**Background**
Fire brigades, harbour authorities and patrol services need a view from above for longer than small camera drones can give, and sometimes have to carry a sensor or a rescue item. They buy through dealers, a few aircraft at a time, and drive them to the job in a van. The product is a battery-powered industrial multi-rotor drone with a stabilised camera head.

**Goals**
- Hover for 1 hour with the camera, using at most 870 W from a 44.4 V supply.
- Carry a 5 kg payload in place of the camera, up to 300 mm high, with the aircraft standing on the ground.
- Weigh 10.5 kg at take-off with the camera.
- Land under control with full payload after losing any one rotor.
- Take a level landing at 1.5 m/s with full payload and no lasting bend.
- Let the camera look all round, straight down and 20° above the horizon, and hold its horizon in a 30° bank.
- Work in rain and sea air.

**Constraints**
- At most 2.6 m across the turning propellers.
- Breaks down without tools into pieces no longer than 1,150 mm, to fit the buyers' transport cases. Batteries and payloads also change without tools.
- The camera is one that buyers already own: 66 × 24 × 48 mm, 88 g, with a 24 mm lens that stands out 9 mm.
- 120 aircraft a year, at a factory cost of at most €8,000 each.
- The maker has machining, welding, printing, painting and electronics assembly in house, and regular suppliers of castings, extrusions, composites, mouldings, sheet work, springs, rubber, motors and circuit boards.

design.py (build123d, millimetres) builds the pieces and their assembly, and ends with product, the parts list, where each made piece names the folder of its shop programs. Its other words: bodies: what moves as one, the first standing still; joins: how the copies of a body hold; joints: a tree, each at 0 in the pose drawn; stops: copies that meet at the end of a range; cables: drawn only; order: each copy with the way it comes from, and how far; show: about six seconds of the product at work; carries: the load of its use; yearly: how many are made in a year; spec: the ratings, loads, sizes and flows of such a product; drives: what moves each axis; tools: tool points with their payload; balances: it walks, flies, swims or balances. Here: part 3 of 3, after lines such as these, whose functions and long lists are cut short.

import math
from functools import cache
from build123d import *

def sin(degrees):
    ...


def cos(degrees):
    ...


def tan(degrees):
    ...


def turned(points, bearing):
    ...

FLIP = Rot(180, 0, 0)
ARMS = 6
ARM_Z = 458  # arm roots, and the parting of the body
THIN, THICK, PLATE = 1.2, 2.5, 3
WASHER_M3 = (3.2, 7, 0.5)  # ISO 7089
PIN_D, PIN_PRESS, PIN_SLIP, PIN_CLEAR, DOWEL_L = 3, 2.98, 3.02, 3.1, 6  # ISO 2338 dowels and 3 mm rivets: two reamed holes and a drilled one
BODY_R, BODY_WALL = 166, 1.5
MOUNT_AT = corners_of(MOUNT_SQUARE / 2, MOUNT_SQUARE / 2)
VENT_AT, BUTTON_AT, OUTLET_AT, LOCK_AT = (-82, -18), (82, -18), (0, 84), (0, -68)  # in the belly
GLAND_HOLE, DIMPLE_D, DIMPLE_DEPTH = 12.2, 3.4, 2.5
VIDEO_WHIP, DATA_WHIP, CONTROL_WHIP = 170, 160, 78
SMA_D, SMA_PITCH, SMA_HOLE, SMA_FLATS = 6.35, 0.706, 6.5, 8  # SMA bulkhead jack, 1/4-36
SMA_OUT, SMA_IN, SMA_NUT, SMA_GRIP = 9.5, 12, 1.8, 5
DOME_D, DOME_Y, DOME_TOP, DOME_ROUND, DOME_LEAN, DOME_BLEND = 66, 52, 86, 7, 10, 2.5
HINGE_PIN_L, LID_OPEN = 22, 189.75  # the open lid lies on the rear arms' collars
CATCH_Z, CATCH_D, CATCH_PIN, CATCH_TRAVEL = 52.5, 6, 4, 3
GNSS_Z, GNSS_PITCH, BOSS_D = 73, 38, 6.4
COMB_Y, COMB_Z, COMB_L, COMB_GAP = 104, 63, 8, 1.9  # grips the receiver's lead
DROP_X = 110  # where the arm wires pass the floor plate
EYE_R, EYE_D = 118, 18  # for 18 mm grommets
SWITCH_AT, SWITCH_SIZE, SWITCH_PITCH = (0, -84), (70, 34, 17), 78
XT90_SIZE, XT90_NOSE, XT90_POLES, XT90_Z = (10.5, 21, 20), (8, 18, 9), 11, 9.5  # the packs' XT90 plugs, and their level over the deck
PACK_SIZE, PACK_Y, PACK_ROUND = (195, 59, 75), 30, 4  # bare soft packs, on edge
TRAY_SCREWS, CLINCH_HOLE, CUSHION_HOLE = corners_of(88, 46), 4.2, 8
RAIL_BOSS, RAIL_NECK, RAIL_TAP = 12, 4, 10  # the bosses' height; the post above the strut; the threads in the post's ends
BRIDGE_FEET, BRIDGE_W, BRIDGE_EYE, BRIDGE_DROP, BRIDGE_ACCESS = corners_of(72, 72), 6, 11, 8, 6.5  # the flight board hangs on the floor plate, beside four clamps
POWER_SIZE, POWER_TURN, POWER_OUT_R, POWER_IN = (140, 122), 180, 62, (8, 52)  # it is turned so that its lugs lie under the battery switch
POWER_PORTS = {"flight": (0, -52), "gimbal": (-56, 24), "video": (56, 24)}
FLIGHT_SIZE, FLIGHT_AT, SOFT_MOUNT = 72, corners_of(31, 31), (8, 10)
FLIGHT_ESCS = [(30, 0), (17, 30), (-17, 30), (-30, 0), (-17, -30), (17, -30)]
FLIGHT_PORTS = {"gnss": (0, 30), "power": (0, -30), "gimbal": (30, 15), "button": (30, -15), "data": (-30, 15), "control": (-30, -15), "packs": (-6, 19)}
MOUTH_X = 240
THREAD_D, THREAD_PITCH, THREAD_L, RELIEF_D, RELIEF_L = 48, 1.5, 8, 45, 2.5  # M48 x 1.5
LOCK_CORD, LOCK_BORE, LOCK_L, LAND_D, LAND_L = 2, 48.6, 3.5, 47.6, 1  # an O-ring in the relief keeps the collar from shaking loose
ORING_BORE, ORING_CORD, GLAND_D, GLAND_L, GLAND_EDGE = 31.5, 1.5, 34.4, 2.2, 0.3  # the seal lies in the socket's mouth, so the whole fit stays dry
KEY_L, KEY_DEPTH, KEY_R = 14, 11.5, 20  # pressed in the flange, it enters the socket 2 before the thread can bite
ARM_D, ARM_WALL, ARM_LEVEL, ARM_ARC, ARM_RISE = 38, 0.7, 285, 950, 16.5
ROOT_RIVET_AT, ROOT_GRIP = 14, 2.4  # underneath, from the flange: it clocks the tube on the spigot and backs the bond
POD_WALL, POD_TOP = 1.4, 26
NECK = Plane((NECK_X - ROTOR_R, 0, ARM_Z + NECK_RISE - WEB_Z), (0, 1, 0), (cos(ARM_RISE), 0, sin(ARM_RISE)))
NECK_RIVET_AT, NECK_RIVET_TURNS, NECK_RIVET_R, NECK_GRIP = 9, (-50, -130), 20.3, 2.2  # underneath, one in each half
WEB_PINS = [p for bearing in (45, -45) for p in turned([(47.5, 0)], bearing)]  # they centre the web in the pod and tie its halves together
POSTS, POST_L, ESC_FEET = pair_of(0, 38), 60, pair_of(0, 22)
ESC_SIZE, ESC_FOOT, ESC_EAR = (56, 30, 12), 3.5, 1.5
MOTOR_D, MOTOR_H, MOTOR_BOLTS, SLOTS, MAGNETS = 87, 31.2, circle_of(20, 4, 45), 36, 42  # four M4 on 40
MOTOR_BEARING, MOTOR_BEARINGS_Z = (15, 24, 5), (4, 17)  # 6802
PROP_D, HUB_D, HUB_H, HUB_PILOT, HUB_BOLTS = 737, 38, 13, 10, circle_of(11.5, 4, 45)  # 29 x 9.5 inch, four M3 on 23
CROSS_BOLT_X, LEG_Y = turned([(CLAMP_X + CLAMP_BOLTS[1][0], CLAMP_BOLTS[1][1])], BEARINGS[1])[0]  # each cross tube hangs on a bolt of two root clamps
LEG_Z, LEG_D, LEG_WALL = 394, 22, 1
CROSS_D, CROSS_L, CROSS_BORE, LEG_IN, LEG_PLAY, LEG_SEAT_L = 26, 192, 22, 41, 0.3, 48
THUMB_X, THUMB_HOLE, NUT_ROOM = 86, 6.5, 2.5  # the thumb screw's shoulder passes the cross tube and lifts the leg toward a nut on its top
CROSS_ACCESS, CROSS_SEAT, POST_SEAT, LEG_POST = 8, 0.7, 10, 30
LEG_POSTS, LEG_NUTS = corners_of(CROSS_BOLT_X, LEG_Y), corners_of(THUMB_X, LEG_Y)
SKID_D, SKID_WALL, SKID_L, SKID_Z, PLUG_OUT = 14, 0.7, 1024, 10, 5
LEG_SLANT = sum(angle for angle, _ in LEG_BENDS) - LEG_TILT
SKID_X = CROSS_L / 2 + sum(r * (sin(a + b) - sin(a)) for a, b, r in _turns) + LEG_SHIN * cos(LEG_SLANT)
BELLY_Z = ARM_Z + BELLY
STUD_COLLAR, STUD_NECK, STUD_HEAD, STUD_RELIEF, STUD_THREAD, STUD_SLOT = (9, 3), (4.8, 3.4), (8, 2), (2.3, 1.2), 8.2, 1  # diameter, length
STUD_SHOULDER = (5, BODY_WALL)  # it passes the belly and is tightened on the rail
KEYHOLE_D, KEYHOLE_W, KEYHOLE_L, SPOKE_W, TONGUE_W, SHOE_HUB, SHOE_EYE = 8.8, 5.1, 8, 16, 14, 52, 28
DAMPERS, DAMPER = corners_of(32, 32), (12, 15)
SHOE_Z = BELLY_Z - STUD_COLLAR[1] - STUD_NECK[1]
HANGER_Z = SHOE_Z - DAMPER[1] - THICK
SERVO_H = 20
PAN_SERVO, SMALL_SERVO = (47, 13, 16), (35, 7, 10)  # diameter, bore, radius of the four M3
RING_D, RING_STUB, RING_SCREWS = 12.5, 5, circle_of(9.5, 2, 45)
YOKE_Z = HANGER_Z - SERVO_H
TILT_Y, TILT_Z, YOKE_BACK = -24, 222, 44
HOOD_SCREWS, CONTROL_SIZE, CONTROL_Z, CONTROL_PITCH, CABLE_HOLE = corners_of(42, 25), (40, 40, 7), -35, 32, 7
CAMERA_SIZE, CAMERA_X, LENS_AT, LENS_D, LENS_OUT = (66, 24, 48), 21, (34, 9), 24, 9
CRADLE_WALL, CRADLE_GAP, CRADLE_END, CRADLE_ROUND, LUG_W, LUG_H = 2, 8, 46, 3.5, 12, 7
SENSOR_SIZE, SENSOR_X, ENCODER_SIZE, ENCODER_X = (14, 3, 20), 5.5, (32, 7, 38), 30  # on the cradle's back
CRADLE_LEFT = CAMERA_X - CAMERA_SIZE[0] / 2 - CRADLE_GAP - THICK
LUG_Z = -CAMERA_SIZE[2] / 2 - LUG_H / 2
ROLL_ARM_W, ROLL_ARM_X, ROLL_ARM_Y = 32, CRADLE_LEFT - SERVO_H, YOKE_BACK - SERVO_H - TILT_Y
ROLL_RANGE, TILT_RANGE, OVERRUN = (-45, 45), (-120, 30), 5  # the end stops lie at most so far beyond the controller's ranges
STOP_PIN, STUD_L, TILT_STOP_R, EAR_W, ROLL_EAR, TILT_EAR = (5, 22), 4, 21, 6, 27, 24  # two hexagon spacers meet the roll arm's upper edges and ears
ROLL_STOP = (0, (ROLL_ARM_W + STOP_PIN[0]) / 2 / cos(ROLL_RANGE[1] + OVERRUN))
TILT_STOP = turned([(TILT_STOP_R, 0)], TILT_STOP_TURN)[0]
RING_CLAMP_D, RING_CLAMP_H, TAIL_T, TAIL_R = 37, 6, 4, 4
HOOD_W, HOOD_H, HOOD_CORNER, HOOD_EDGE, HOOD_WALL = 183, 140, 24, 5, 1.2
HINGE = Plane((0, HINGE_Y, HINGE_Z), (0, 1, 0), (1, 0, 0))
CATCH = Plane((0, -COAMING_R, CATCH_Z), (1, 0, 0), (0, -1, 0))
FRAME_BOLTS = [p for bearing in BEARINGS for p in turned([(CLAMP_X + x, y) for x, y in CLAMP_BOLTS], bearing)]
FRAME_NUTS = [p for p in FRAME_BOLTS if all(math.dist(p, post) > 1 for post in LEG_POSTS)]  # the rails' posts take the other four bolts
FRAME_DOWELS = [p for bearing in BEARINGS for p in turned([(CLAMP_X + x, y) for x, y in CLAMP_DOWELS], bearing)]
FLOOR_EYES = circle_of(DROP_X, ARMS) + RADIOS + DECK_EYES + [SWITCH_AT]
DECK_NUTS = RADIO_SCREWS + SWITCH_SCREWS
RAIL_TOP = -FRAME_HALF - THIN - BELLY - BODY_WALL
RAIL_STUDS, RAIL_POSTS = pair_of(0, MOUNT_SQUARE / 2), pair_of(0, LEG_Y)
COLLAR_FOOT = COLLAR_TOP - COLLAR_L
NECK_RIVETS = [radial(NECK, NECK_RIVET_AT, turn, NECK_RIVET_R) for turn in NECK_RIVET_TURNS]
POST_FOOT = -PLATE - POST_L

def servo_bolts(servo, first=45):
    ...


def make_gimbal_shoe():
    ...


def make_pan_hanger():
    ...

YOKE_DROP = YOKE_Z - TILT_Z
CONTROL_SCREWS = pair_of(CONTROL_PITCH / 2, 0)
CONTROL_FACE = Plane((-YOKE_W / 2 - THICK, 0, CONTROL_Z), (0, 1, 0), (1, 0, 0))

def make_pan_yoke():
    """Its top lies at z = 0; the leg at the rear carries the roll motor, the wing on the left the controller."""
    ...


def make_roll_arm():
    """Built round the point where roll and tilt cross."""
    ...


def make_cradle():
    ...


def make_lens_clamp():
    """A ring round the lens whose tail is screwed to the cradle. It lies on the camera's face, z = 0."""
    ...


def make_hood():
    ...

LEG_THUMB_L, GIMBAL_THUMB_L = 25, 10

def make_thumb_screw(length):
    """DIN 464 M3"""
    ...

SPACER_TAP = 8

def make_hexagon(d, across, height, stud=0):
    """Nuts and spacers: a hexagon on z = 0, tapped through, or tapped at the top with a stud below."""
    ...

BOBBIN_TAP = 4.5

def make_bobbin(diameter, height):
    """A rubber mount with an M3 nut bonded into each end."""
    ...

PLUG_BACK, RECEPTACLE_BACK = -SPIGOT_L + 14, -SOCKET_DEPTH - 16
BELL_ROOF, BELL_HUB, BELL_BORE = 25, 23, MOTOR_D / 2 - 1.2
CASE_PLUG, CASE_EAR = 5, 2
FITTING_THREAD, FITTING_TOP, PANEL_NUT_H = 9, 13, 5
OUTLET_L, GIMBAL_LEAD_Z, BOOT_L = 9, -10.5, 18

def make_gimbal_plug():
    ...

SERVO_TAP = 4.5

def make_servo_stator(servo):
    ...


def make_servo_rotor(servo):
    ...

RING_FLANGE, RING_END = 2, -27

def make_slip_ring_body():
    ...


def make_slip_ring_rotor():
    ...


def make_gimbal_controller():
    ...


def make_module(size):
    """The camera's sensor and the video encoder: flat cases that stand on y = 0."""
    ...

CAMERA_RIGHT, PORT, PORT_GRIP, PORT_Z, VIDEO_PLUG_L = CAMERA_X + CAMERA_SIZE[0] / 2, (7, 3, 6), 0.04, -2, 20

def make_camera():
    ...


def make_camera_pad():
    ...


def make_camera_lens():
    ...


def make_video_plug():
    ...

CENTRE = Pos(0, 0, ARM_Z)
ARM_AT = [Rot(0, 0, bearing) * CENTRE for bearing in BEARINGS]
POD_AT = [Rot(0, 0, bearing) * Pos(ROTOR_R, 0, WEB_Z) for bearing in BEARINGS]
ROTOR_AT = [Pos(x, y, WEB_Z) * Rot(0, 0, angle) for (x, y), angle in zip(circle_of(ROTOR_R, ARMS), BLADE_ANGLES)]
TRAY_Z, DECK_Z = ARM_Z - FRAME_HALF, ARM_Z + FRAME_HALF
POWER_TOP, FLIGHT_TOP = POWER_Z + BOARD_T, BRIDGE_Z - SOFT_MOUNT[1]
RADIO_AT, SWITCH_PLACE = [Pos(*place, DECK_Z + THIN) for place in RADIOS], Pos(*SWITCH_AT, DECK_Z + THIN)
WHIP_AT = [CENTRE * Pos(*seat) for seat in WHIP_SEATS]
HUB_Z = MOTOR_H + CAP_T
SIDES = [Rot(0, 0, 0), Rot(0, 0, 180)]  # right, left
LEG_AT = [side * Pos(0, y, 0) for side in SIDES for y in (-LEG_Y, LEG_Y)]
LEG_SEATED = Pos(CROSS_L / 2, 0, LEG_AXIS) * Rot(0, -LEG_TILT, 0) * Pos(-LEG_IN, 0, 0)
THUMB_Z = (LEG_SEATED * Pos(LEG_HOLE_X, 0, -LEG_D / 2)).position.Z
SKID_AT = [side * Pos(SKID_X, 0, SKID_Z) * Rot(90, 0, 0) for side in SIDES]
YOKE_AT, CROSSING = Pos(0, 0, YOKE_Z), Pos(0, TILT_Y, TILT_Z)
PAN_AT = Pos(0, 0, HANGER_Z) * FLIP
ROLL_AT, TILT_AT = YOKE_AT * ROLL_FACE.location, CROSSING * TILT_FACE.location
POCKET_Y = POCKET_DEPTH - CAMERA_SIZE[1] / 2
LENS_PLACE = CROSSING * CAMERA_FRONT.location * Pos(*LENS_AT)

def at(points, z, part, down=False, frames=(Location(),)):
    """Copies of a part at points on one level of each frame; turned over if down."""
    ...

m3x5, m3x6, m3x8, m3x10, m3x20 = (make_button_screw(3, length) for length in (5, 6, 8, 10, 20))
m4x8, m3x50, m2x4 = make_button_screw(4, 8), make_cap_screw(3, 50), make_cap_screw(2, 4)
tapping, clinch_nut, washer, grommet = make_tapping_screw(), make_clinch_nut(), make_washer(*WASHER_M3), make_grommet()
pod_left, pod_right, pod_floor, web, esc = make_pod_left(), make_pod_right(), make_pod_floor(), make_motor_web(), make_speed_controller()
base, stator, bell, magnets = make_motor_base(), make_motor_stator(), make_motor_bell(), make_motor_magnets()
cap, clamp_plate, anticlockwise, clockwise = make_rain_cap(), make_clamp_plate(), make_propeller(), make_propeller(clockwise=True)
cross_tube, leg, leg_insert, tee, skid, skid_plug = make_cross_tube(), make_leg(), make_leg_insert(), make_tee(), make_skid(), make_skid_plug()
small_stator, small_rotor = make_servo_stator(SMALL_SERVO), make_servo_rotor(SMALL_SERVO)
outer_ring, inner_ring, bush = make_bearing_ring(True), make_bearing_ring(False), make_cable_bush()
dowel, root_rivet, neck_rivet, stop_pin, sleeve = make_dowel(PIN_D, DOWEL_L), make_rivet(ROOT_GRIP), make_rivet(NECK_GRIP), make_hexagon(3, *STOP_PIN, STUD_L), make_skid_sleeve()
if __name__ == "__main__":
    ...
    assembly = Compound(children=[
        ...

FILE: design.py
        *[place * pod_floor for place in POD_AT[4:]],  # Front pod floor
        *[place * face.location * neck_rivet for place in POD_AT for face in NECK_RIVETS],  # Neck rivet
        *[place * web for place in POD_AT],  # Motor web
        *at(WEB_PINS, -(PLATE + DOWEL_L) / 2, dowel, frames=POD_AT),  # Web pin
        *at(POSTS, -PLATE, make_hexagon(3, 5, POST_L, stud=5), True, POD_AT),  # Pod spacer
        *at(POSTS, POST_FOOT - POD_WALL, m3x8, True, POD_AT),  # Pod floor screw
        *[place * Pos(0, 0, -PLATE) * esc for place in POD_AT],  # Speed controller
        *at(ESC_FEET, -PLATE - ESC_FOOT - ESC_EAR, m3x8, True, POD_AT),  # Controller screw
        *[place * base for place in POD_AT],  # Motor base
        *[place * stator for place in POD_AT],  # Motor stator
        *[place * Pos(0, 0, z) * outer_ring for place in POD_AT for z in MOTOR_BEARINGS_Z],  # Motor bearing outer
        *[place * Pos(0, 0, z) * inner_ring for place in ROTOR_AT for z in MOTOR_BEARINGS_Z],  # Motor bearing inner
        *[place * bell for place in ROTOR_AT],  # Motor bell
        *[place * magnets for place in ROTOR_AT],  # Motor magnets
        *at(MOTOR_BOLTS, -PLATE, m4x8, True, POD_AT),  # Motor screw
        *at([(0, 0)], HUB_Z, cap, True, ROTOR_AT),  # Rain cap
        *at([(0, 0)], HUB_Z, anticlockwise, frames=ROTOR_AT[0::2]),  # Anticlockwise propeller
        *at([(0, 0)], HUB_Z, clockwise, frames=ROTOR_AT[1::2]),  # Clockwise propeller
        *at([(0, 0)], HUB_Z + HUB_H, clamp_plate, frames=ROTOR_AT),  # Clamp plate
        *at(HUB_BOLTS, HUB_Z + HUB_H + THIN, m3x20, frames=ROTOR_AT),  # Propeller screw

        *[Pos(0, y, LEG_Z) * Rot(0, 90, 0) * cross_tube for y in (-LEG_Y, LEG_Y)],  # Cross tube
        *at(LEG_POSTS, LEG_Z + CROSS_BORE / 2, m3x10, True),  # Cross tube bolt
        *at(LEG_NUTS, LEG_Z + CROSS_D / 2 - CROSS_SEAT, clinch_nut),  # Leg nut
        *[place * LEG_SEATED * leg for place in LEG_AT],  # Leg
        *[place * LEG_SEATED * Rot(0, 90, 0) * leg_insert for place in LEG_AT],  # Leg insert
        *at([(THUMB_X, 0)], THUMB_Z, make_thumb_screw(LEG_THUMB_L), True, LEG_AT),  # Leg thumb screw
        *[place * Pos(SKID_X, 0, SKID_Z) * Rot(0, LEG_SLANT - 90, 0) * tee for place in LEG_AT],  # Skid tee
        *[place * Pos(SKID_X, 0, SKID_Z) * Rot(90, 0, 0) * sleeve for place in LEG_AT],  # Skid sleeve
        *[place * skid for place in SKID_AT],  # Skid
        *[place * end * Pos(0, 0, SKID_L / 2) * skid_plug for place in SKID_AT for end in (Location(), FLIP)],  # Skid plug

        Pos(0, 0, SHOE_Z) * make_gimbal_shoe(),  # Gimbal shoe-1
        Pos(*LOCK_AT, BELLY_Z + DIMPLE_DEPTH - GIMBAL_THUMB_L) * FLIP * make_thumb_screw(GIMBAL_THUMB_L),  # Gimbal thumb screw-1
        Pos(*OUTLET_AT, BELLY_Z) * make_gimbal_plug(),  # Gimbal plug-1
        *at(DAMPERS, HANGER_Z + THICK, make_bobbin(*DAMPER)),  # Damper
        *at(DAMPERS, SHOE_Z + PLATE, m3x6),  # Upper damper screw
        *at(DAMPERS, HANGER_Z, m3x6, True),  # Lower damper screw
        Pos(0, 0, HANGER_Z) * make_pan_hanger(),  # Pan hanger-1
        Pos(0, 0, HANGER_Z + THICK) * make_slip_ring_body(),  # Slip ring body-1
        Pos(0, 0, HANGER_Z + THICK) * make_slip_ring_rotor(),  # Slip ring rotor-1
        *at(RING_SCREWS, HANGER_Z + THICK + RING_FLANGE, m2x4),  # Slip ring screw
        PAN_AT * Rot(0, 0, 45) * make_servo_stator(PAN_SERVO),  # Pan stator-1
        PAN_AT * make_servo_rotor(PAN_SERVO),  # Pan rotor-1
        *at(servo_bolts(PAN_SERVO, 0), HANGER_Z + THICK, m3x6),  # Pan stator screw
        *at(servo_bolts(PAN_SERVO), YOKE_Z - THICK, m3x6, True),  # Pan rotor screw
        YOKE_AT * make_pan_yoke(),  # Pan yoke-1
        YOKE_AT * make_hood(),  # Gimbal hood-1
        *at(HOOD_SCREWS, YOKE_Z - THICK, clinch_nut, True),  # Hood nut
        *at(HOOD_SCREWS, YOKE_Z + HOOD_WALL, washer),  # Hood washer
        *at(HOOD_SCREWS, YOKE_Z + HOOD_WALL + WASHER_M3[2], m3x6),  # Hood screw
        YOKE_AT * Pos(0, 0, -THICK) * FLIP * bush,  # Slip ring bush-1
        YOKE_AT * CONTROL_FACE.location * make_gimbal_controller(),  # Gimbal controller-1
        *at(CONTROL_SCREWS, -THICK, m3x6, True, [YOKE_AT * CONTROL_FACE.location]),  # Gimbal controller screw
        *at([(0, 0), (0, YOKE_DROP / 2)], -THICK, bush, True, [ROLL_AT]),  # Yoke bush
        ROLL_AT * Pos(*ROLL_STOP) * stop_pin,  # Roll stop pin-1
        ROLL_AT * small_stator,  # Roll stator-1
        ROLL_AT * small_rotor,  # Roll rotor-1
        *at(servo_bolts(SMALL_SERVO), -THICK, m3x6, True, [ROLL_AT]),  # Roll stator screw
        *at(servo_bolts(SMALL_SERVO), SERVO_H + THICK, m3x6, False, [ROLL_AT]),  # Roll rotor screw
        CROSSING * make_roll_arm(),  # Roll arm-1
        *[place * bush for place in (ROLL_AT * Pos(0, 0, SERVO_H + THICK), TILT_AT * Pos(0, 0, -THICK) * FLIP)],  # Roll arm bush
        TILT_AT * small_stator,  # Tilt stator-1
        TILT_AT * small_rotor,  # Tilt rotor-1
        *at(servo_bolts(SMALL_SERVO), -THICK, m3x6, True, [TILT_AT]),  # Tilt stator screw
        *at(servo_bolts(SMALL_SERVO), SERVO_H + THICK, m3x6, False, [TILT_AT]),  # Tilt rotor screw
        CROSSING * make_cradle(),  # Camera cradle-1
        TILT_AT * Pos(0, 0, SERVO_H + THICK) * bush,  # Cradle bush-1
        TILT_AT * Pos(*TILT_STOP, SERVO_H) * FLIP * stop_pin,  # Tilt stop pin-1
        CROSSING * Pos(SENSOR_X, POCKET_Y + CRADLE_WALL, 0) * make_module(SENSOR_SIZE),  # Camera sensor-1
        CROSSING * Pos(ENCODER_X, POCKET_Y + CRADLE_WALL, 0) * make_module(ENCODER_SIZE),  # Video encoder-1
        CROSSING * Pos(LENS_AT[0], POCKET_Y, LENS_AT[1]) * make_camera_pad(),  # Camera pad-1
        CROSSING * make_camera(),  # Camera-1
        LENS_PLACE * make_camera_lens(),  # Camera lens-1
        LENS_PLACE * make_lens_clamp(),  # Lens clamp-1
        LENS_PLACE * Pos(0, LUG_Z - LENS_AT[1], TAIL_T) * m3x10,  # Lens clamp screw-1
        CROSSING * Pos(CAMERA_RIGHT, 0, PORT_Z) * Rot(0, 90, 0) * make_video_plug(),  # Video plug-1
    ])


# ======== Product

ROTORS = ["right rotor", "rear right rotor", "rear left rotor", "left rotor", "front left rotor", "front right rotor"]
ABOVE, BELOW, RIGHT, LEFT, FRONT, REAR = [0, 0, 1], [0, 0, -1], [1, 0, 0], [-1, 0, 0], [0, -1, 0], [0, 1, 0]
NYLON, ALLOY, STRONG, SHEET = "PA6-GF30", "aluminium 6061-T6", "aluminium 7075-T6", "aluminium 5052-H32"
CARBON, RED, ANODISED, STEEL, DARK = "#26262b paint", "#c8201c paint", "#1c1c1f anodised", "stainless steel", "black plastic"
MOTOR = "brushless outrunner motor 87 x 27, 100 rpm/V, 36N42P, 48 V 25 A, on two 6802 bearings"
PAN_MOTOR = "gimbal servo motor 47 x 20, hollow shaft, with magnetic encoder and driver, 12 V 1.5 A"
SMALL_MOTOR = "gimbal servo motor 35 x 20, hollow shaft, with magnetic encoder and driver, 12 V 1 A"
SLIP_RING, PLUNGER, CAMERA = "capsule slip ring 12.5 mm, 12 ways of 2 A, for 100 Mbit Ethernet", "spring plunger 6 mm, knurled to press in, 4 mm stepped pin", "action camera 1080p, 5 V 3 W"


def made(folder, material, finish, *threads):
    return {"folder": folder, "material": material, "finish": finish, **({"threads": list(threads)} if threads else {})}


def bought(name, material, finish, grams, *threads):
    return {"bought": name, "material": material, "finish": finish, "grams": grams, **({"threads": list(threads)} if threads else {})}


def standard(name, *pieces):
    return {piece: {"bought": name, "finish": STEEL} for piece in pieces}


def threads(d, pitch, start, end, places=((0, 0),), male=False):
    return [{"male": male, "d": d, "pitch": pitch, "from": [x, y, start], "to": [x, y, end]} for x, y in places]


def m3(start, end, places=((0, 0),), male=False):
    return threads(3, 0.5, start, end, places, male)


def bobbin(name, size, grams):
    return bought(name, "silicone", "#2f6fb0 plastic", grams, *m3(0, BOBBIN_TAP), *m3(size[1], size[1] - BOBBIN_TAP))


def servo_pair(axis, name, servo, grams):
    return {f"{axis} stator": bought(name, "aluminium", ANODISED, grams, *m3(0, SERVO_TAP, servo_bolts(servo))),
            f"{axis} rotor": bought(name, "aluminium", ANODISED, 0.7 * grams, *m3(SERVO_H, SERVO_H - SERVO_TAP, servo_bolts(servo)))}


NECK_THREAD = threads(12, 1, 0, FITTING_THREAD, male=True)
PIECES = {
    "Body bowl": made("body_bowl", NYLON, CARBON),
    "Body shoulder": made("body_shoulder", NYLON, CARBON),
    "Lid": made("lid", NYLON, CARBON),
    "Lid gasket": made("lid_gasket", "foam", "black rubber"),
    "Floor plate": made("floor_plate", ALLOY, ANODISED),
    "Deck": made("deck", ALLOY, ANODISED),
    "Root clamp": made("root_clamp", ALLOY, "aluminium"),
    "Battery tray": made("battery_tray", SHEET, "aluminium"),
    "Battery cushion": made("battery_cushion", "foam", "black rubber"),
    "Power board": made("power_board", "FR4", "green"),
    "Flight board": made("flight_board", "FR4", "green"),
    "Sensor bridge": made("sensor_bridge", ALLOY, "aluminium"),
    "Payload rail": made("payload_rail", ALLOY, "aluminium", *m3(0, RAIL_BOSS, RAIL_STUDS), *m3(RAIL_TOP, RAIL_TOP - RAIL_TAP, RAIL_POSTS),
                         *m3(RAIL_TOP - LEG_POST, RAIL_TOP - LEG_POST + RAIL_TAP, RAIL_POSTS)),
    "Mount stud": made("mount_stud", "stainless steel 303", STEEL, *m3(STUD_SHOULDER[1] + STUD_RELIEF[1], STUD_THREAD, male=True)),
    "Arm socket": made("arm_socket", ALLOY, ANODISED, *threads(THREAD_D, THREAD_PITCH, 0, -THREAD_L, male=True)),
    "Arm spigot": made("arm_spigot", STRONG, "#55534d anodised"),
    "Arm collar": made("arm_collar", ALLOY, ANODISED, *threads(THREAD_D, THREAD_PITCH, COLLAR_FOOT + LOCK_L, 0)),
    "Arm tube": made("arm_tube", ALLOY, CARBON),
    "Pod left half": made("pod_left", NYLON, CARBON),
    "Front pod left half": made("pod_left", NYLON, RED),
    "Pod right half": made("pod_right", NYLON, CARBON),
    "Front pod right half": made("pod_right", NYLON, RED),
    "Pod floor": made("pod_floor", "ASA", CARBON),
    "Front pod floor": made("pod_floor", "ASA", RED),
    "Motor web": made("motor_web", ALLOY, "aluminium"),
    "Rain cap": made("rain_cap", SHEET, CARBON),
    "Clamp plate": made("clamp_plate", ALLOY, ANODISED),
    "Cross tube": made("cross_tube", STRONG, ANODISED),
    "Leg": made("leg", STRONG, CARBON),
    "Leg insert": made("leg_insert", ALLOY, "aluminium"),
    "Skid tee": made("skid_tee", ALLOY, ANODISED),
    "Skid sleeve": made("skid_sleeve", ALLOY, ANODISED),
    "Skid": made("skid", STRONG, CARBON),
    "Gimbal shoe": made("gimbal_shoe", ALLOY, ANODISED),
    "Pan hanger": made("pan_hanger", ALLOY, ANODISED),
    "Pan yoke": made("pan_yoke", SHEET, ANODISED),
    "Roll arm": made("roll_arm", SHEET, ANODISED),
    "Camera cradle": made("camera_cradle", ALLOY, ANODISED),
    "Lens clamp": made("lens_clamp", "PA12", DARK),
    "Gimbal hood": made("gimbal_hood", "ASA", DARK),

    "Motor base": bought(MOTOR, "aluminium", ANODISED, 36, *threads(4, 0.7, 0, 5.5, MOTOR_BOLTS)),
    "Motor stator": bought(MOTOR, "copper", "copper", 112),
    "Motor bearing outer": bought(MOTOR, "steel", "steel", 4.5),
    "Motor bearing inner": bought(MOTOR, "steel", "steel", 2.5),
    "Motor bell": bought(MOTOR, "aluminium", ANODISED, 50, *m3(MOTOR_H, BELL_HUB, HUB_BOLTS)),
    "Motor magnets": bought(MOTOR, "steel", "chrome", 26),
    "Speed controller": bought("brushless speed controller 40 A, 12S 50 V, potted, on a heat plate", "aluminium", "#b8352a paint", 42),
    "Anticlockwise propeller": bought("carbon propeller 29 x 9.5 inch, anticlockwise, balanced to 3 g mm", "carbon fibre", "#2b2b2d paint", 92),
    "Clockwise propeller": bought("carbon propeller 29 x 9.5 inch, clockwise, balanced to 3 g mm", "carbon fibre", "#2b2b2d paint", 92),
    "Arm plug": bought("potted coaxial connector plug, 2 poles of 40 A and 2 signal rings", "PA6", "brass", 9),
    "Arm receptacle": bought("potted coaxial connector receptacle, floating contacts, 2 poles of 40 A and 2 signal rings", "PA6", DARK, 10),
    "Battery": bought("soft lithium battery pack of semi-solid cells, 195 x 59 x 75, 12S 44.4 V 10 Ah, 50 A, with thermistor and balance lead", "PVC", "#3a5f94 plastic", 1720),
    "Battery switch": bought("two separate battery protection boards and switches in a case, each 12S 50 V 60 A, 120 A peak, with pre-charge, reverse blocking, cell monitor, thermistor input, CAN and XT90 socket", "aluminium", ANODISED, 60),
    "Battery connector": bought("anti-spark plug XT90, 2 poles of 90 A, 120 A peak", "PA6", "#e0b020 plastic", 7),
    "Battery strap": bought("hook-and-loop webbing strap 20 mm", "fabric", "#b02820 plastic", 8),
    "Video transmitter": bought("COFDM video transmitter 560 to 760 MHz with Ethernet input, 12 V 6 W", "aluminium", "aluminium", 48),
    "Data radio": bought("telemetry radio modem 900 MHz, 5 V 2 W", "aluminium", "aluminium", 33),
    "Control receiver": bought("radio control receiver 2.4 GHz with two antenna inputs, 5 V 0.5 W", "ABS", DARK, 19),
    **{f"{name} antenna": bought(f"whip antenna {band}, {length} long, SMA plug", "TPU", DARK, grams, *threads(SMA_D, SMA_PITCH, 0, -SMA_GRIP))
       for name, band, length, grams in (("Video", "560 to 760 MHz", VIDEO_WHIP, 14), ("Data", "900 MHz", DATA_WHIP, 12), ("Control", "2.4 GHz", CONTROL_WHIP, 5))},
    "Antenna socket": bought("sealed SMA bulkhead jack for RG178 coaxial cable", "brass", "brass", 2.8, *threads(SMA_D, SMA_PITCH, BODY_WALL, -SMA_OUT, male=True)),
    "Antenna nut": bought("SMA jam nut 1/4-36", "brass", "brass", 0.4, *threads(SMA_D, SMA_PITCH, 0, SMA_NUT)),
    "Satellite receiver": bought("GNSS receiver with patch antenna and compass, 5 V 0.3 W", "FR4", "#d8c8a8 plastic", 20),
    "Vent": bought("membrane vent M12 x 1, with its sealing ring", "PA6", DARK, 3, *NECK_THREAD),
    "Arming button": bought("sealed momentary push button switch M12 x 1, gold contacts 30 V 0.1 A, with LED", "PA6", DARK, 6, *NECK_THREAD),
    "Payload outlet": bought("sealed keyed panel socket M12, 12 poles of 2 A", "PA6", DARK, 8, *NECK_THREAD, *threads(12, 1, -2.5, -OUTLET_L, male=True)),
    "Panel nut": bought("nylon lock nut M12 x 1", "PA6", DARK, 0.8, *threads(12, 1, 0, PANEL_NUT_H)),
    "Gimbal plug": bought("keyed angle plug M12, 12 poles of 2 A", "PA6", DARK, 9, *threads(12, 1, -3, -OUTLET_L)),
    "Catch body": bought(PLUNGER, "stainless steel", STEEL, 2),
    "Catch pin": bought(PLUNGER, "stainless steel", STEEL, 1),
    "Skid plug": bought("rubber tube end plug 14 mm", "rubber", "black rubber", 2),
    **{f"{name} bush": bought("rubber cable grommet for a 7 mm hole", "rubber", "black rubber", 0.1) for name in ("Yoke", "Roll arm", "Cradle", "Slip ring")},
    **{f"{name} grommet": bought("rubber cable grommet for an 18 mm hole", "rubber", "black rubber", 0.6) for name in ("Floor", "Deck")},
    "Camera pad": bought("self-adhesive foam pad 12 x 16 x 1.5", "foam", "black rubber", 0.05),
    "Hinge pin": bought("hinge pin 3 x 22, knurled at one end", "stainless steel", STEEL, 1.2),
    "Soft mount": bobbin("silicone bobbin mount 8 x 10, M3", SOFT_MOUNT, 1.5),
    "Damper": bobbin("silicone bobbin mount 12 x 15, M3", DAMPER, 3),
    **{f"{axis} stop pin": bought("hexagon spacer M3 x 22 with stud", "aluminium", ANODISED, 1.2, *m3(0, -STUD_L, male=True)) for axis in ("Roll", "Tilt")},
    "Pod spacer": bought("hexagon spacer M3 x 60 with stud", "aluminium", "aluminium", 3.4, *m3(POST_L, POST_L - SPACER_TAP), *m3(0, -5, male=True)),
    **{f"{name} thumb screw": bought(f"knurled thumb screw DIN 464 M3 x {length}, with locking patch", "stainless steel", STEEL, grams, *m3(0, -length, male=True))
       for name, length, grams in (("Leg", LEG_THUMB_L, 4.6), ("Gimbal", GIMBAL_THUMB_L, 3.8))},
    **servo_pair("Pan", PAN_MOTOR, PAN_SERVO, 52),
    **servo_pair("Roll", SMALL_MOTOR, SMALL_SERVO, 30),
    **servo_pair("Tilt", SMALL_MOTOR, SMALL_SERVO, 30),
    "Slip ring body": bought(SLIP_RING, "ABS", DARK, 6),
    "Slip ring rotor": bought(SLIP_RING, "ABS", DARK, 2),
    "Gimbal controller": bought("three-axis gimbal controller in a case, 12 V 1 W", "ABS", "#2d6a3e plastic", 16, *m3(0, SERVO_TAP, CONTROL_SCREWS)),
    "Camera sensor": bought("inertial sensor module with CAN, 5 V 0.1 W", "FR4", "#2d6a3e plastic", 2),
    "Video encoder": bought("video encoder module, HDMI to H.264 on Ethernet, 12 V 2 W, with a regulator of 5 V 1 A", "aluminium", ANODISED, 14),
    "Camera": bought(CAMERA, "ABS", "#b4b4b4 paint", 80),
    "Camera lens": bought(CAMERA, "glass", "#15131c paint", 8),
    "Video plug": bought("micro HDMI and supply plug with rain boot", "PA6", DARK, 5),
    "Arm seal": {"bought": f"ORING {ORING_BORE}x{ORING_CORD}"},
    "Collar lock ring": {"bought": f"ORING {RELIEF_D}x{LOCK_CORD}"},
    **standard(f"ISO2338 {PIN_D}x{KEY_L}", "Arm key"),
    **standard(f"ISO2338 {PIN_D}x{DOWEL_L}", "Clamp dowel", "Web pin"),
    **{f"{name} rivet": {"bought": f"RIVET {PIN_D}x{grip}", "material": "aluminium", "finish": ANODISED} for name, grip in (("Root", ROOT_GRIP), ("Neck", NECK_GRIP))},
    **standard("ISO7089 M3", "Hood washer"),
    **standard(f"STANDOFF M3x{BRIDGE_DROP}", "Bridge standoff"),
    **standard("CLINCH M3", "Frame nut", "Tray nut", "Deck nut", "Hood nut"),
    "Leg nut": {"bought": "CLINCH M3", "material": "hardened stainless steel", "finish": STEEL},  # the grade for sheet to HRB 90: the usual one doesn't clinch in 7075
    **standard("TAPPING 2.9x9.5", "Receiver screw"),
    # The screws below have a nylon locking patch, and studs and spacers take threadlocker; the standards' names leave that out
    **standard("ISO4762 M2x4", "Slip ring screw"),
    **standard("ISO4762 M3x50", "Frame bolt"),
    **standard("ISO7380 M4x8", "Motor screw"),
    **standard("ISO7380 M3x20", "Propeller screw"),
    **standard("ISO7380 M3x8", "Pod floor screw", "Controller screw"),
    **standard("ISO7380 M3x10", "Lens clamp screw", "Cross tube bolt"),
    **standard("ISO7380 M3x5", "Tray screw", "Flight board screw", "Switch screw", "Radio screw"),
    **standard("ISO7380 M3x6", "Power board screw", "Bridge screw", "Soft mount screw", "Hood screw", "Upper damper screw", "Lower damper screw", "Pan stator screw", "Pan rotor screw",
               "Gimbal controller screw", "Roll stator screw", "Roll rotor screw", "Tilt stator screw", "Tilt rotor screw"),
}


def copies(name, count=1, batch=0):
    """The names of so many copies of a piece; batch counts the arms, sides or halves."""
    return [f"{name}-{batch * count + n + 1}" for n in range(count)]


def one_each(*names, batch=0):
    return [f"{name}-{batch + 1}" for name in names]


def pod_piece(name, k):
    return f"{name}-{k + 1}" if k < 4 else f"Front {name.lower()}-{k - 3}"


def pod_halves(k):
    return [pod_piece(f"Pod {side} half", k) for side in ("left", "right")]


def propeller(k):
    return f"{'Clockwise' if k % 2 else 'Anticlockwise'} propeller-{k // 2 + 1}"


def point(place, *local):
    return list((place * Pos(*local)).position)


def way(place, *local):
    return list((place * Pos(*local)).position - place.position)


BODIES = {
    "airframe": ["Body bowl-1"],
    **{rotor: [*one_each("Motor bell", "Motor magnets", "Rain cap", "Clamp plate", batch=k), propeller(k), *copies("Motor bearing inner", 2, k), *copies("Propeller screw", 4, k)]
       for k, rotor in enumerate(ROTORS)},
    "yoke": [*one_each("Pan rotor", "Slip ring rotor", "Slip ring bush", "Pan yoke", "Gimbal hood", "Gimbal controller", "Roll stator", "Roll stop pin"), *copies("Hood nut", 4), *copies("Hood washer", 4),
             *copies("Pan rotor screw", 4), *copies("Hood screw", 4), *copies("Gimbal controller screw", 2), *copies("Roll stator screw", 4), *copies("Yoke bush", 2)],
    "roll arm": [*one_each("Roll rotor", "Roll arm", "Tilt stator"), *copies("Roll rotor screw", 4), *copies("Tilt stator screw", 4), *copies("Roll arm bush", 2)],
    "camera": [*one_each("Tilt rotor", "Camera cradle", "Cradle bush", "Tilt stop pin", "Camera sensor", "Video encoder", "Camera pad", "Camera", "Camera lens", "Lens clamp", "Lens clamp screw", "Video plug"),
               *copies("Tilt rotor screw", 4)],
    "lid": ["Lid-1", "Satellite receiver-1", *copies("Receiver screw", 2)],
    "catch": ["Catch pin-1"],
}

JOINS = [
    ["Body bowl-1", "Body shoulder-1", "glue"], ["Lid gasket-1", "Body shoulder-1", "glue"], ["Hinge pin-1", "Body shoulder-1", "press"], ["Catch body-1", "Body shoulder-1", "press"],
    ["Battery cushion-1", "Battery tray-1", "glue"], ["Slip ring rotor-1", "Slip ring bush-1", "press"], *[[held, "Camera cradle-1", "glue"] for held in one_each("Camera sensor", "Video encoder", "Camera pad")],
    ["Video plug-1", "Camera-1", "press"],  # plugged in by hand and held by its sprung shell
    *[[plug, "Battery switch-1", "press"] for plug in copies("Battery connector", 2)],  # plugged in by hand and held by their sprung contacts
    *[[rail, "Body bowl-1", "glue"] for rail in copies("Payload rail", 2)],  # the bond also shuts the studs' holes
    *[[standoff, "Sensor bridge-1", "press"] for standoff in copies("Bridge standoff", 4)],
    *[[nut, f"Cross tube-{1 + (y > 0)}", "press"] for nut, (_, y) in zip(copies("Leg nut", 4), LEG_NUTS)],
    *[[grommet, "Floor plate-1", "snap"] for grommet in copies("Floor grommet", len(FLOOR_EYES))], ["Deck grommet-1", "Deck-1", "snap"],
    *[[bush, held, "press"] for name, count, held in (("Yoke", 2, "Pan yoke-1"), ("Roll arm", 2, "Roll arm-1"), ("Cradle", 1, "Camera cradle-1"), ("Slip ring", 1, "Pan yoke-1"))
      for bush in copies(f"{name} bush", count)],
    *[[nut, held, "press"] for name, count, held in (("Frame", len(FRAME_NUTS), "Floor plate-1"), ("Tray", len(TRAY_SCREWS), "Floor plate-1"), ("Deck", len(DECK_NUTS), "Deck-1"), ("Hood", 4, "Pan yoke-1"))
      for nut in copies(f"{name} nut", count)],
    *[[strap, held, "tie"] for strap in copies("Battery strap", 2) for held in ("Battery tray-1", *copies("Battery", 2))],  # shut by hook and loop
    *[[tube, "Body bowl-1", "glue"] for tube in copies("Cross tube", 2)],
    *[join for k in range(4) for join in (
        [*one_each("Leg insert", "Leg", batch=k), "glue"], [*one_each("Leg", "Skid tee", batch=k), "glue"], [*one_each("Skid tee", "Skid sleeve", batch=k), "glue"],
        [f"Skid sleeve-{k + 1}", f"Skid-{k // 2 + 1}", "glue"], [f"Skid plug-{k + 1}", f"Skid-{k // 2 + 1}", "press"])],
    *[join for k in range(ARMS) for join in (
        [*one_each("Root clamp", "Arm socket", batch=k), "clamp"], [f"Arm socket-{k + 1}", "Body bowl-1", "glue"], [f"Arm socket-{k + 1}", "Body shoulder-1", "glue"],
        [*one_each("Arm receptacle", "Arm socket", batch=k), "glue"], [*one_each("Arm plug", "Arm spigot", batch=k), "glue"],  # in silicone, which seals them and lets them be pushed out
        *[[pin, f"{held}-{k + 1}", "press"] for name, held in (("Clamp dowel", "Root clamp"), ("Web pin", "Motor web")) for pin in copies(name, 2, k)],
        [*one_each("Arm key", "Arm spigot", batch=k), "press"], [*one_each("Arm tube", "Arm spigot", batch=k), "glue"], [*pod_halves(k), "glue"],
        *[[held, half, "glue"] for held in one_each("Arm tube", "Motor web", batch=k) for half in pod_halves(k)])],
]

JOINTS = [
    *[{"name": rotor, "type": "hinge", "on": "airframe", "moves": rotor, "at": point(POD_AT[k], 0, 0, MOTOR_H / 2), "axis": BELOW if k % 2 else ABOVE} for k, rotor in enumerate(ROTORS)],
    {"name": "pan", "type": "hinge", "on": "airframe", "moves": "yoke", "at": point(PAN_AT, 0, 0, SERVO_H / 2), "axis": ABOVE},
    {"name": "roll", "type": "hinge", "on": "yoke", "moves": "roll arm", "at": point(ROLL_AT, 0, 0, SERVO_H / 2), "axis": REAR, "range": list(ROLL_RANGE)},
    {"name": "tilt", "type": "hinge", "on": "roll arm", "moves": "camera", "at": point(TILT_AT, 0, 0, SERVO_H / 2), "axis": LEFT, "range": list(TILT_RANGE)},
    # The catch's spring lies inside the bought plunger.
    {"name": "catch", "type": "slide", "on": "airframe", "moves": "catch", "at": point(CENTRE, *CATCH.origin), "axis": REAR, "range": [0, CATCH_TRAVEL], "holds_by": ["Catch body-1", "Catch pin-1"]},
    {"name": "lid", "type": "hinge", "on": "airframe", "moves": "lid", "at": point(CENTRE, *HINGE.origin), "axis": LEFT, "range": [0, LID_OPEN], "after": {"catch": CATCH_TRAVEL}, "holds_by": "hand"},
]

# 100 rpm/V gives 0.095 N m/A: 13 A rated and 21 A peak in the windings. A propeller lifts 19 N at 1,800 rpm and 0.65 N m,
# 27 N with full payload at 2,100 rpm and 0.9 N m, and 60 N at 3,100 rpm and the peak torque.
# The arms' first bending modes, 19 to 25 Hz, lie under the 30 to 35 Hz of hover. The rotors pass them in run-up and fast descent:
# a balanced propeller's 4 g mm then shakes its arm with 0.1 N, or 3 N at resonance.
DRIVES = [
    *[{"joint": rotor, "by": one_each("Motor stator", "Motor magnets", batch=k), "rated": 1.2, "peak": 2, "speed": 3100 * 6} for k, rotor in enumerate(ROTORS)],
    {"joint": "pan", "by": ["Pan stator-1", "Pan rotor-1"], "rated": 0.12, "peak": 0.3, "speed": 120},
    {"joint": "roll", "by": ["Roll stator-1", "Roll rotor-1"], "rated": 0.08, "peak": 0.15, "speed": 120},
    {"joint": "tilt", "by": ["Tilt stator-1", "Tilt rotor-1"], "rated": 0.08, "peak": 0.15, "speed": 120},
]


def cable(d, colour, *route):
    """A cable along straight runs with round bends. The route lists corners; a body's name holds for those after it, and a fourth number is a bend's radius."""
    corners, body = [], "airframe"
    for item in route:
        if isinstance(item, str):
            body = item
        else:
            corners.append((body, Vector(*item[:3]), item[3] if len(item) > 3 else 3.3 * d))
    runs = [(b[1] - a[1]).normalized() for a, b in zip(corners, corners[1:])]
    marks = [(*corners[0][:2], runs[0])]
    for (body, corner, radius), before, after in zip(corners[1:], runs, runs[1:]):
        reach = radius * tan(before.get_angle(after) / 2)
        marks += [(body, corner - before * reach, before), (body, corner + after * reach, after)]
    marks.append((*corners[-1][:2], runs[-1]))
    marks = [b for a, b in zip([None, *marks], marks) if a is None or (a[1] - b[1]).length > 0.5]
    return {"d": d, "finish": f"{colour} rubber", "through": [[body, list(spot), list(heading)] for body, spot, heading in marks]}


LOW_Z, LOOM_Z, THROTTLE_Z, SIGNAL_Z = ARM_Z - 48.5, ARM_Z - 41, ARM_Z - 34, ARM_Z - 31.5  # levels of the leads under the floor plate
WIRE_14, WIRE_10, PHASE, PAIR, THIN_LOOM, LOOM, COAX = 3.4, 5, 2.2, 1.8, 2.2, 2.6, 1.8  # outside diameters

def arm_cables(k):
    arm, pod = ARM_AT[k], POD_AT[k]
    esc_under, rise = -PLATE - ESC_FOOT - ESC_SIZE[2], -12
    cables = []
    for d, colour, y in (WIRE_14, "red", 2.5), (WIRE_14, "black", -2.5), (PAIR, "white", 6):
        terminal, level = (point(arm, POWER_OUT_R, y, POWER_TOP - ARM_Z), LOOM_Z) if d == WIRE_14 else ((*FLIGHT_ESCS[k], FLIGHT_TOP), THROTTLE_Z)
        cables.append(cable(d, colour, terminal, (*terminal[:2], level, 3.1 * d), point(arm, DROP_X, y, level - ARM_Z), point(arm, DROP_X, y, 0), point(arm, MOUTH_X + RECEPTACLE_BACK, y, 0)))
        cables.append(cable(d, colour, point(arm, MOUTH_X + PLUG_BACK, y, 0), [*point(arm, ARM_LEVEL + ARM_ARC * tan(ARM_RISE / 2), y, 0), ARM_ARC],
                            point(pod, rise, y, NECK.origin.Z + (rise - NECK.origin.X) * tan(ARM_RISE)), point(pod, rise, y, esc_under)))
    for colour, y in ("red", -3), ("yellow", 0), ("blue", 3):
        x, z = ESC_SIZE[0] / 2, esc_under + ESC_SIZE[2] / 2
        cables.append(cable(PHASE, colour, point(pod, x, y, z), point(pod, x + 9, y, z), point(pod, x + 9, y, 3), point(pod, x, y, 3)))
    return cables


def under_floor(d, colour, start, end, z=SIGNAL_Z, by=()):
    """From one terminal to another, by a level run between the belly and the floor plate."""
    return cable(d, colour, start, *[(*corner[:2], z, 3.1 * d) for corner in (start, *by, end)], end)


def pack_cables(side):
    """From a pack's end round to its plug on the battery switch: the front pack's on the right, the rear one's on the left."""
    end, y, z, top = side * PACK_SIZE[0] / 2, -side * PACK_Y, DECK_Z + THIN + XT90_Z, DECK_Z + THIN + SWITCH_SIZE[2]
    cables = []
    for colour, offset, x, radius in ("red", -XT90_POLES / 2, 115, 16.5), ("black", XT90_POLES / 2, 122, 23.5):
        cables.append(cable(WIRE_10, colour, (end, y + offset, z), (side * x, y + offset, z, radius), (side * x, SWITCH_AT[1] - offset, z, radius),
                            (side * (SWITCH_SIZE[0] / 2 + XT90_SIZE[2]), SWITCH_AT[1] - offset, z)))
    return [*cables, cable(LOOM, "white", (end, y, top + 9), (side * 112, y, top + 9), (side * 112, SWITCH_AT[1], top + 9, 25), (side * 22, SWITCH_AT[1], top + 9), (side * 22, SWITCH_AT[1], top))]


def power_port(name):
    return (*turned([POWER_PORTS[name]], POWER_TURN)[0], POWER_TOP)


def under(place, x=0, y=0):
    """A socket under a case on the deck."""
    return point(place, x, y, -CASE_PLUG)


def gimbal(x, y, z):
    return (x, TILT_Y + y, TILT_Z + z)


FITTING_Z, RING_TOP = BELLY_Z + FITTING_TOP, HANGER_Z + THICK + RING_FLANGE
WHIP_ENDS = [point(place, 0, 0, SMA_IN) for place in WHIP_AT]
CONTROL_X, CONTROL_MID = CONTROL_FACE.origin.X + CONTROL_SIZE[2], YOKE_Z + CONTROL_Z
BOOT = (0, OUTLET_AT[1] - BOOT_L, BELLY_Z + GIMBAL_LEAD_Z)
SENSOR_Y, ENCODER_Y = (POCKET_Y + CRADLE_WALL + size[1] for size in (SENSOR_SIZE, ENCODER_SIZE))
LOOP_Y, COMB_MID = ENCODER_Y + 8, ARM_Z + COMB_Z + 2

# Supply rails. Both boards are lacquered against damp.
#   44.4 V, 20 A in hover, 80 A at 50 N a rotor and 100 A for seconds: two soft packs in parallel, each by its own leads and XT90 plug to its own switch, both in one case;
#     from there 10 AWG with ring lugs to the power board's shunt. Each switch pre-charges the bus, lets no current back into its pack, and bears a short for 20 ms before it opens, so a branch's fuse goes first.
#     It reads its pack's cells and thermistor by the balance lead, and reports them to the flight board on a CAN that only the two switches share.
#   12 V gimbal, 5 A: a converter on the power board, fused before (3 A) and behind (5 A). Load 4 A: servos 3.5, controller 0.1, encoder with camera and sensor 0.45.
#   12 V video, 1 A: a second converter behind its own fuse. Load 0.5 A.
#   5 V flight, 2 A: a third converter behind its own fuse, a diode and a capacitor that carries it through 20 ms. It feeds the flight board, both radios and the satellite receiver, 0.9 A.
#   5 V camera, 1 A: the video encoder's regulator. It feeds the camera and its inertial sensor, 0.62 A.
# Loads
#   Each rotor: a 25 A blade fuse and an XT30 on the power board, two 14 AWG wires (17 A peak), the arm connector, a 40 A controller in the pod, three phase leads.
#   No encoder, no brake. A shorted controller blows its own fuse, and the other five land the aircraft.
#   Each controller's throttle: a twisted pair from the flight board's line buffer, through the arm connector's signal rings. The processor enables the buffer.
#   Arming button: momentary, read on the ground only. It starts nothing: its lamp and a beep from the motors show that the radio may now arm the rotors, from outside their reach.
#   Stop: the radio's stop switch, or the button on the ground, shuts the buffer and opens both packs' switches, which cuts every drive.
#   Outlet and slip ring, 12 ways: 3 and 3 for 12 V and ground, 2 for CAN, 4 for Ethernet.
#   Pan, roll and tilt: drivers and encoders inside the servos, on 12 V and CAN from the outlet; roll and tilt through the slip ring and the gimbal controller.
#   Camera: a short HDMI lead to the encoder on its cradle; Ethernet through both hollow shafts, the slip ring and the outlet to the video transmitter.
#   Antennas: RG178 from each radio to an SMA jack in the bilge; the control receiver has one on each side of the gimbal, and takes the stronger.
#   Gyroscope, accelerometer and barometer are on the flight board; position and compass come from the receiver under the lid.
CABLES = [
    *[lead for k in range(ARMS) for lead in arm_cables(k)],
    *pack_cables(1), *pack_cables(-1),
    *[under_floor(WIRE_10, colour, under(SWITCH_PLACE, 3 * side, -1), (side * POWER_IN[0], -POWER_IN[1], POWER_TOP), LOOM_Z - 4) for side, colour in ((-1, "red"), (1, "black"))],
    under_floor(PAIR, "grey", (*FLIGHT_PORTS["packs"], FLIGHT_TOP), under(SWITCH_PLACE, 0, 4.5), by=[(-8, -36)]),
    under_floor(LOOM, "grey", power_port("flight"), (*FLIGHT_PORTS["power"], FLIGHT_TOP), by=[(9, 32)]),
    under_floor(WIRE_14, "orange", power_port("gimbal"), (OUTLET_AT[0] - 2, OUTLET_AT[1], FITTING_Z), LOW_Z + 3.2),
    under_floor(LOOM, "orange", power_port("video"), under(RADIO_AT[0], -2, -1), LOW_Z),
    under_floor(PAIR, "grey", (*FLIGHT_PORTS["gimbal"], FLIGHT_TOP), (OUTLET_AT[0] + 2, OUTLET_AT[1], FITTING_Z)),
    under_floor(LOOM, "black", (OUTLET_AT[0], OUTLET_AT[1] + 2.5, FITTING_Z), under(RADIO_AT[0], -1, 2.5), THROTTLE_Z),
    under_floor(PAIR, "grey", (*FLIGHT_PORTS["button"], FLIGHT_TOP), (*BUTTON_AT, FITTING_Z)),
    under_floor(LOOM, "grey", (*FLIGHT_PORTS["data"], FLIGHT_TOP), under(RADIO_AT[1], 0, -2), by=[(-41, 30)]),
    under_floor(LOOM, "grey", (*FLIGHT_PORTS["control"], FLIGHT_TOP), under(RADIO_AT[2], 0, 2), by=[(-23, -31)]),
    *[under_floor(COAX, "brown", under(RADIO_AT[k], 2, 2), WHIP_ENDS[k], SIGNAL_Z + 3) for k in (0, 1)],
    *[cable(COAX, "brown", under(RADIO_AT[2], 2 * side, -1), (2 * side, -EYE_R - 1, LOOM_Z), (30 * side, -95, LOW_Z - 9), (60 * side, -95, LOW_Z - 9), (100 * side, -55, LOW_Z - 9),
            (100 * side, 40, LOW_Z - 9), (*end[:2], LOW_Z - 9), end) for side, end in zip((1, -1), WHIP_ENDS[2:])],
    cable(PAIR, "grey", (*FLIGHT_PORTS["gnss"], FLIGHT_TOP), (*FLIGHT_PORTS["gnss"], SIGNAL_Z + 3), (0, EYE_R, SIGNAL_Z + 3), (0, EYE_R, DECK_Z + 14), (50, 102, DECK_Z + 14), (50, 102, DECK_Z + 36),
          "lid", (0, EYE_R + 2, COMB_MID), (0, COMB_Y - COMB_L, COMB_MID), (0, DOME_Y + 24, ARM_Z + GNSS_Z - 3), (0, DOME_Y + 9, ARM_Z + GNSS_Z - 3)),
    cable(LOOM, "black", BOOT, (0, 0, BOOT[2]), (0, 0, RING_TOP)),
    cable(PAIR, "black", BOOT, (0, 40, BOOT[2]), (0, 40, HANGER_Z - 3), (0, PAN_SERVO[0] / 2, HANGER_Z - 3)),
    cable(LOOM, "black", "yoke", (0, 0, HANGER_Z + THICK + RING_END), (0, 0, CONTROL_MID + 12), (CONTROL_X, 0, CONTROL_MID + 12)),
    cable(PAIR, "black", "yoke", (CONTROL_X, 10, CONTROL_MID), (-12, 10, CONTROL_MID), (-12, YOKE_BACK - 3, CONTROL_MID - 20), (-12, YOKE_BACK - 3, TILT_Z + 12.7)),
    cable(THIN_LOOM, "black", "yoke", (CONTROL_X, 0, CONTROL_MID - 8), (0, 0, CONTROL_MID - 8), (0, 20, YOKE_Z - YOKE_DROP / 2), (0, YOKE_BACK + 9, YOKE_Z - YOKE_DROP / 2), (0, YOKE_BACK + 9, TILT_Z),
          "roll arm", gimbal(0, 38, 0), gimbal(-20, 38, -24), gimbal(ROLL_ARM_X + 3, 30, -24), gimbal(ROLL_ARM_X + 3, 17, -24), gimbal(ROLL_ARM_X + 3, 10, -14.4)),
    cable(THIN_LOOM, "black", "roll arm", gimbal(ROLL_ARM_X + 3, 0, -SMALL_SERVO[0] / 2), gimbal(ROLL_ARM_X + 3, 0, -26), gimbal(ROLL_ARM_X - 12, 0, -26), gimbal(ROLL_ARM_X - 12, 0, 0),
          "camera", gimbal(CRADLE_LEFT + 8.5, 0, 0), gimbal(CRADLE_LEFT + 8.5, LOOP_Y, 0), gimbal(ENCODER_X - 8, LOOP_Y, 0), gimbal(ENCODER_X - 8, ENCODER_Y, 0)),
    cable(PAIR, "black", "camera", gimbal(ENCODER_X - 8, ENCODER_Y, 6), gimbal(ENCODER_X - 8, LOOP_Y, 6), gimbal(SENSOR_X, LOOP_Y, 6), gimbal(SENSOR_X, SENSOR_Y, 6)),
    cable(THIN_LOOM, "black", "camera", gimbal(ENCODER_X + 8, ENCODER_Y, PORT_Z), gimbal(ENCODER_X + 8, LOOP_Y, PORT_Z), gimbal(CAMERA_RIGHT + 16, LOOP_Y, PORT_Z), gimbal(CAMERA_RIGHT + 16, 10.5, PORT_Z)),
]


def put(names, side=None, travel=20):
    names = [names] if isinstance(names, str) else names
    return {"put": names, "from": side, "travel": travel} if side else {"put": names}


def group(name, *steps):
    return {"group": name, "steps": list(steps)}


def arm_steps(k):
    """Builds one arm on the bench, from the tube outward; its harness goes in with the plug."""
    inward, outward, left, right = (way(ARM_AT[k], *local) for local in (LEFT, RIGHT, REAR, FRONT))
    tube, collar, spigot, key, rivet, seal, plug, web, esc = one_each("Arm tube", "Arm collar", "Arm spigot", "Arm key", "Root rivet", "Arm seal", "Arm plug", "Motor web", "Speed controller", batch=k)
    motor = [*one_each("Motor base", "Motor stator", "Motor bell", "Motor magnets", batch=k), *copies("Motor bearing outer", 2, k), *copies("Motor bearing inner", 2, k)]
    return [
        group(f"arm {k + 1}", put(tube), put(collar, inward), put(spigot, inward, 45), put(rivet, BELOW), put(key, inward, 60), put(seal, inward), put(plug, inward),
              put(pod_halves(k)[0], left, 30), put(web, right, 70), put(pod_halves(k)[1], right, 70), put(copies("Web pin", 2, k), BELOW, 100),
              *[put(name, way(POD_AT[k], *face.z_dir)) for name, face in zip(copies("Neck rivet", 2, k), NECK_RIVETS)],
              put(motor, ABOVE, 40), put(copies("Motor screw", 4, k), BELOW, 100),
              put(esc, BELOW, 100), put(copies("Controller screw", 2, k), BELOW, 100), put(copies("Pod spacer", 2, k), BELOW, 100),
              put(pod_piece("Pod floor", k), BELOW), put(copies("Pod floor screw", 2, k), BELOW, 30)),
        put(f"@arm {k + 1}", outward, 80),  # the arm slides in on its key, and only the collar turns
    ]


def gear_steps(side):
    outward, slant = way(SIDES[side], 1, 0, 0), way(SIDES[side], -cos(LEG_SLANT), 0, sin(LEG_SLANT))
    front, rear = copies("Skid plug", 2, side)
    return [
        group(f"gear {side + 1}", put(f"Skid-{side + 1}"),
              *[put(copy, way(SIDES[side], 0, y, 0), SKID_L / 2) for name in ("Skid sleeve", "Skid tee") for copy, y in zip(copies(name, 2, side), (-1, 1))],
              put(front, way(SKID_AT[side], 0, 0, 1)), put(rear, way(SKID_AT[side], 0, 0, -1)), put(copies("Leg", 2, side), slant, 40), put(copies("Leg insert", 2, side), way(SIDES[side] * LEG_SEATED, *LEFT), 55)),
        put(f"@gear {side + 1}", outward, 90), put(copies("Leg thumb screw", 2, side), BELOW, 30),
    ]


ORDER = [
    put("Body bowl-1"), put(copies("Payload rail", 2), ABOVE, 90), put(copies("Mount stud", 4), BELOW),
    put(one_each("Vent", "Arming button", "Payload outlet"), BELOW), put(copies("Panel nut", 3), ABOVE, 90), put(copies("Antenna socket", 4), ABOVE, 90), put(copies("Antenna nut", 4), BELOW),
    put("Power board-1", ABOVE, 90), put(copies("Power board screw", 4), ABOVE, 90),
    group("sensors", put("Sensor bridge-1"), put(copies("Bridge standoff", 4) + copies("Soft mount", 4), BELOW), put(copies("Soft mount screw", 4), ABOVE),
          put("Flight board-1", BELOW), put(copies("Flight board screw", 4), BELOW)),
    group("deck", put("Deck-1"), put(copies("Deck nut", len(DECK_NUTS)), BELOW), put("Deck grommet-1", ABOVE)),
    group("frame", put("Floor plate-1"), put(copies("Tray nut", len(TRAY_SCREWS)) + copies("Frame nut", len(FRAME_NUTS)), BELOW), put(copies("Floor grommet", len(FLOOR_EYES)), ABOVE),
          put("@sensors", BELOW), put(copies("Bridge screw", 4), ABOVE),
          put(copies("Root clamp", ARMS), ABOVE), *[put(f"Arm socket-{k + 1}", way(ARM_AT[k], *RIGHT), 40) for k in range(ARMS)], put(copies("Clamp dowel", len(FRAME_DOWELS)), BELOW),
          put("@deck", ABOVE), put(copies("Frame bolt", len(FRAME_NUTS)), ABOVE, 60),
          *[put(f"Arm receptacle-{k + 1}", way(ARM_AT[k], *RIGHT), 80) for k in range(ARMS)]),
    put("@frame", ABOVE, 70), put(copies("Frame bolt", len(FRAME_BOLTS))[len(FRAME_NUTS):], ABOVE, 60),
    *[step for k in (0, 1) for step in (group(f"cross tube {k + 1}", put(f"Cross tube-{k + 1}"), put(copies("Leg nut", 2, 1 - k), ABOVE)), put(f"@cross tube {k + 1}", BELOW, 40))],
    put(copies("Cross tube bolt", 4), BELOW, 50),
    put("Body shoulder-1", ABOVE, 70), put(one_each("Catch body", "Catch pin"), FRONT), put("Lid gasket-1", ABOVE),
    *[put(f"Collar lock ring-{k + 1}", way(ARM_AT[k], *RIGHT)) for k in range(ARMS)],
    {"put": ["Control receiver-1"], "path": [[0, 0, CASE_PLUG + 2], [0, 15, 0], [0, 0, 50]]}, put(one_each("Video transmitter", "Data radio", "Battery switch"), ABOVE, 50),
    put(copies("Radio screw", 6) + copies("Switch screw", 2), ABOVE, 50),
    # All leads are now plugged, and the battery's lugs bolted, through the open bay. The tray has none, and lifts out for a fuse.
    group("tray", put("Battery tray-1"), put("Battery cushion-1", ABOVE, 30)),
    put("@tray", ABOVE, 110), put(copies("Tray screw", len(TRAY_SCREWS)), ABOVE, 90), put(copies("Battery", 2), ABOVE, 90),
    {"put": copies("Battery strap", 2), "in_place": "threaded"},  # they go in open, round the tray, and are shut here
    put("Battery connector-1", RIGHT, 12), put("Battery connector-2", LEFT, 12),
    group("lid", put("Lid-1"), put("Satellite receiver-1", BELOW, 40), put(copies("Receiver screw", 2), BELOW, 40)),
    {**put("@lid", ABOVE, 30), "aside": {"Catch pin-1": [0, CATCH_TRAVEL, 0]}}, put("Hinge pin-1", RIGHT, 30),
    *gear_steps(0), *gear_steps(1),
    group("gimbal", put("Pan yoke-1"), put([*copies("Hood nut", 4), "Slip ring bush-1"], BELOW, 5), put(one_each("Pan stator", "Pan rotor"), ABOVE), put(copies("Pan rotor screw", 4), BELOW),
          put("Gimbal controller-1", RIGHT), put(copies("Gimbal controller screw", 2), LEFT), put("Roll stop pin-1", FRONT),
          put(one_each("Roll stator", "Roll rotor"), FRONT), put(copies("Roll stator screw", 4), REAR), put("Roll arm-1", FRONT), put(copies("Roll rotor screw", 4), FRONT),
          put(one_each("Tilt stator", "Tilt rotor"), RIGHT), put(copies("Tilt stator screw", 4), LEFT), put("Camera cradle-1", RIGHT), put(copies("Tilt rotor screw", 4), RIGHT, 80), put("Tilt stop pin-1", LEFT),
          put(copies("Yoke bush", 2), REAR, 5), put("Roll arm bush-1", FRONT, 5), put("Roll arm bush-2", LEFT, 5), put("Cradle bush-1", RIGHT, 5),
          put(one_each("Camera sensor", "Video encoder"), REAR, 10), put("Camera pad-1", FRONT, 30), put(one_each("Camera", "Camera lens"), FRONT, 30), put("Lens clamp-1", FRONT), put("Lens clamp screw-1", FRONT), put("Video plug-1", RIGHT),
          put("Gimbal hood-1", ABOVE, 170), put(copies("Hood washer", 4), ABOVE), put(copies("Hood screw", 4), ABOVE),
          group("hanger", put("Pan hanger-1"), put(copies("Damper", 4), ABOVE), put(copies("Lower damper screw", 4), BELOW)),
          put("@hanger", ABOVE), put(copies("Pan stator screw", 4), ABOVE), put(one_each("Slip ring body", "Slip ring rotor"), ABOVE, 50), put(copies("Slip ring screw", 2), ABOVE),
          put("Gimbal shoe-1", ABOVE), put(copies("Upper damper screw", 4), ABOVE)),
    {"put": ["@gimbal"], "path": [[0, -KEYHOLE_L, 0], [0, 0, -30]]}, put("Gimbal thumb screw-1", BELOW, 12), put("Gimbal plug-1", BELOW, 12),
    put([*one_each("Video antenna", "Data antenna"), *copies("Control antenna", 2)], BELOW),
    *[step for k in range(ARMS) for step in arm_steps(k)],
    put(copies("Rain cap", ARMS), ABOVE), put([propeller(k) for k in range(ARMS)], ABOVE), put(copies("Clamp plate", ARMS), ABOVE), put(copies("Propeller screw", 4 * ARMS), ABOVE, 30),
]


def flying(turns, seconds, **gimbal_angles):
    return {"move": {**{rotor: 360 * turns for rotor in ROTORS}, **gimbal_angles}, "seconds": seconds, "steady": True}


product = {
    "name": "Industrial hexacopter",
    "yearly": 120,
    "pieces": PIECES,
    "bodies": BODIES,
    "joins": JOINS,
    "joints": JOINTS,
    "stops": [{"joint": "lid", "at": LID_OPEN, "between": ["Lid-1", "Arm collar-2"]}, {"joint": "lid", "at": 0, "between": ["Lid-1", "Lid gasket-1"]},
              *[{"joint": "catch", "at": end, "between": ["Catch pin-1", "Catch body-1"]} for end in (0, CATCH_TRAVEL)]],
    "drives": DRIVES,
    "tools": [{"on": "Mount stud-1", "at": [0, 0, SHOE_Z], "payload_kg": 5}],
    "carries": [{"on": copies("Mount stud", 4), "newtons": 50}],
    "balances": True,
    "cables": CABLES,
    "order": ORDER,
    "show": [flying(1, 1), flying(3, 1, tilt=-60), flying(6, 1, pan=90, tilt=-90), flying(10, 1.5, pan=-90, tilt=-30),
             flying(12, 0.8, pan=0, tilt=0, roll=25), flying(14, 0.8, roll=-25), flying(15, 0.6, roll=0)],
    "spec": {"grams": 9800 + 700, "volts": 44.4, "watts": 870, "run_hours": 1,
             "loads": [{"on": "Motor web-1", "newtons": 50, "way": ABOVE, "at": point(POD_AT[0], 0, 0, 0)},
                       {"on": "Mount stud-1", "newtons": 156, "way": BELOW, "at": [*MOUNT_AT[0], SHOE_Z]}]},  # its quarter of the payload in the hardest landing, 12.7 g
}
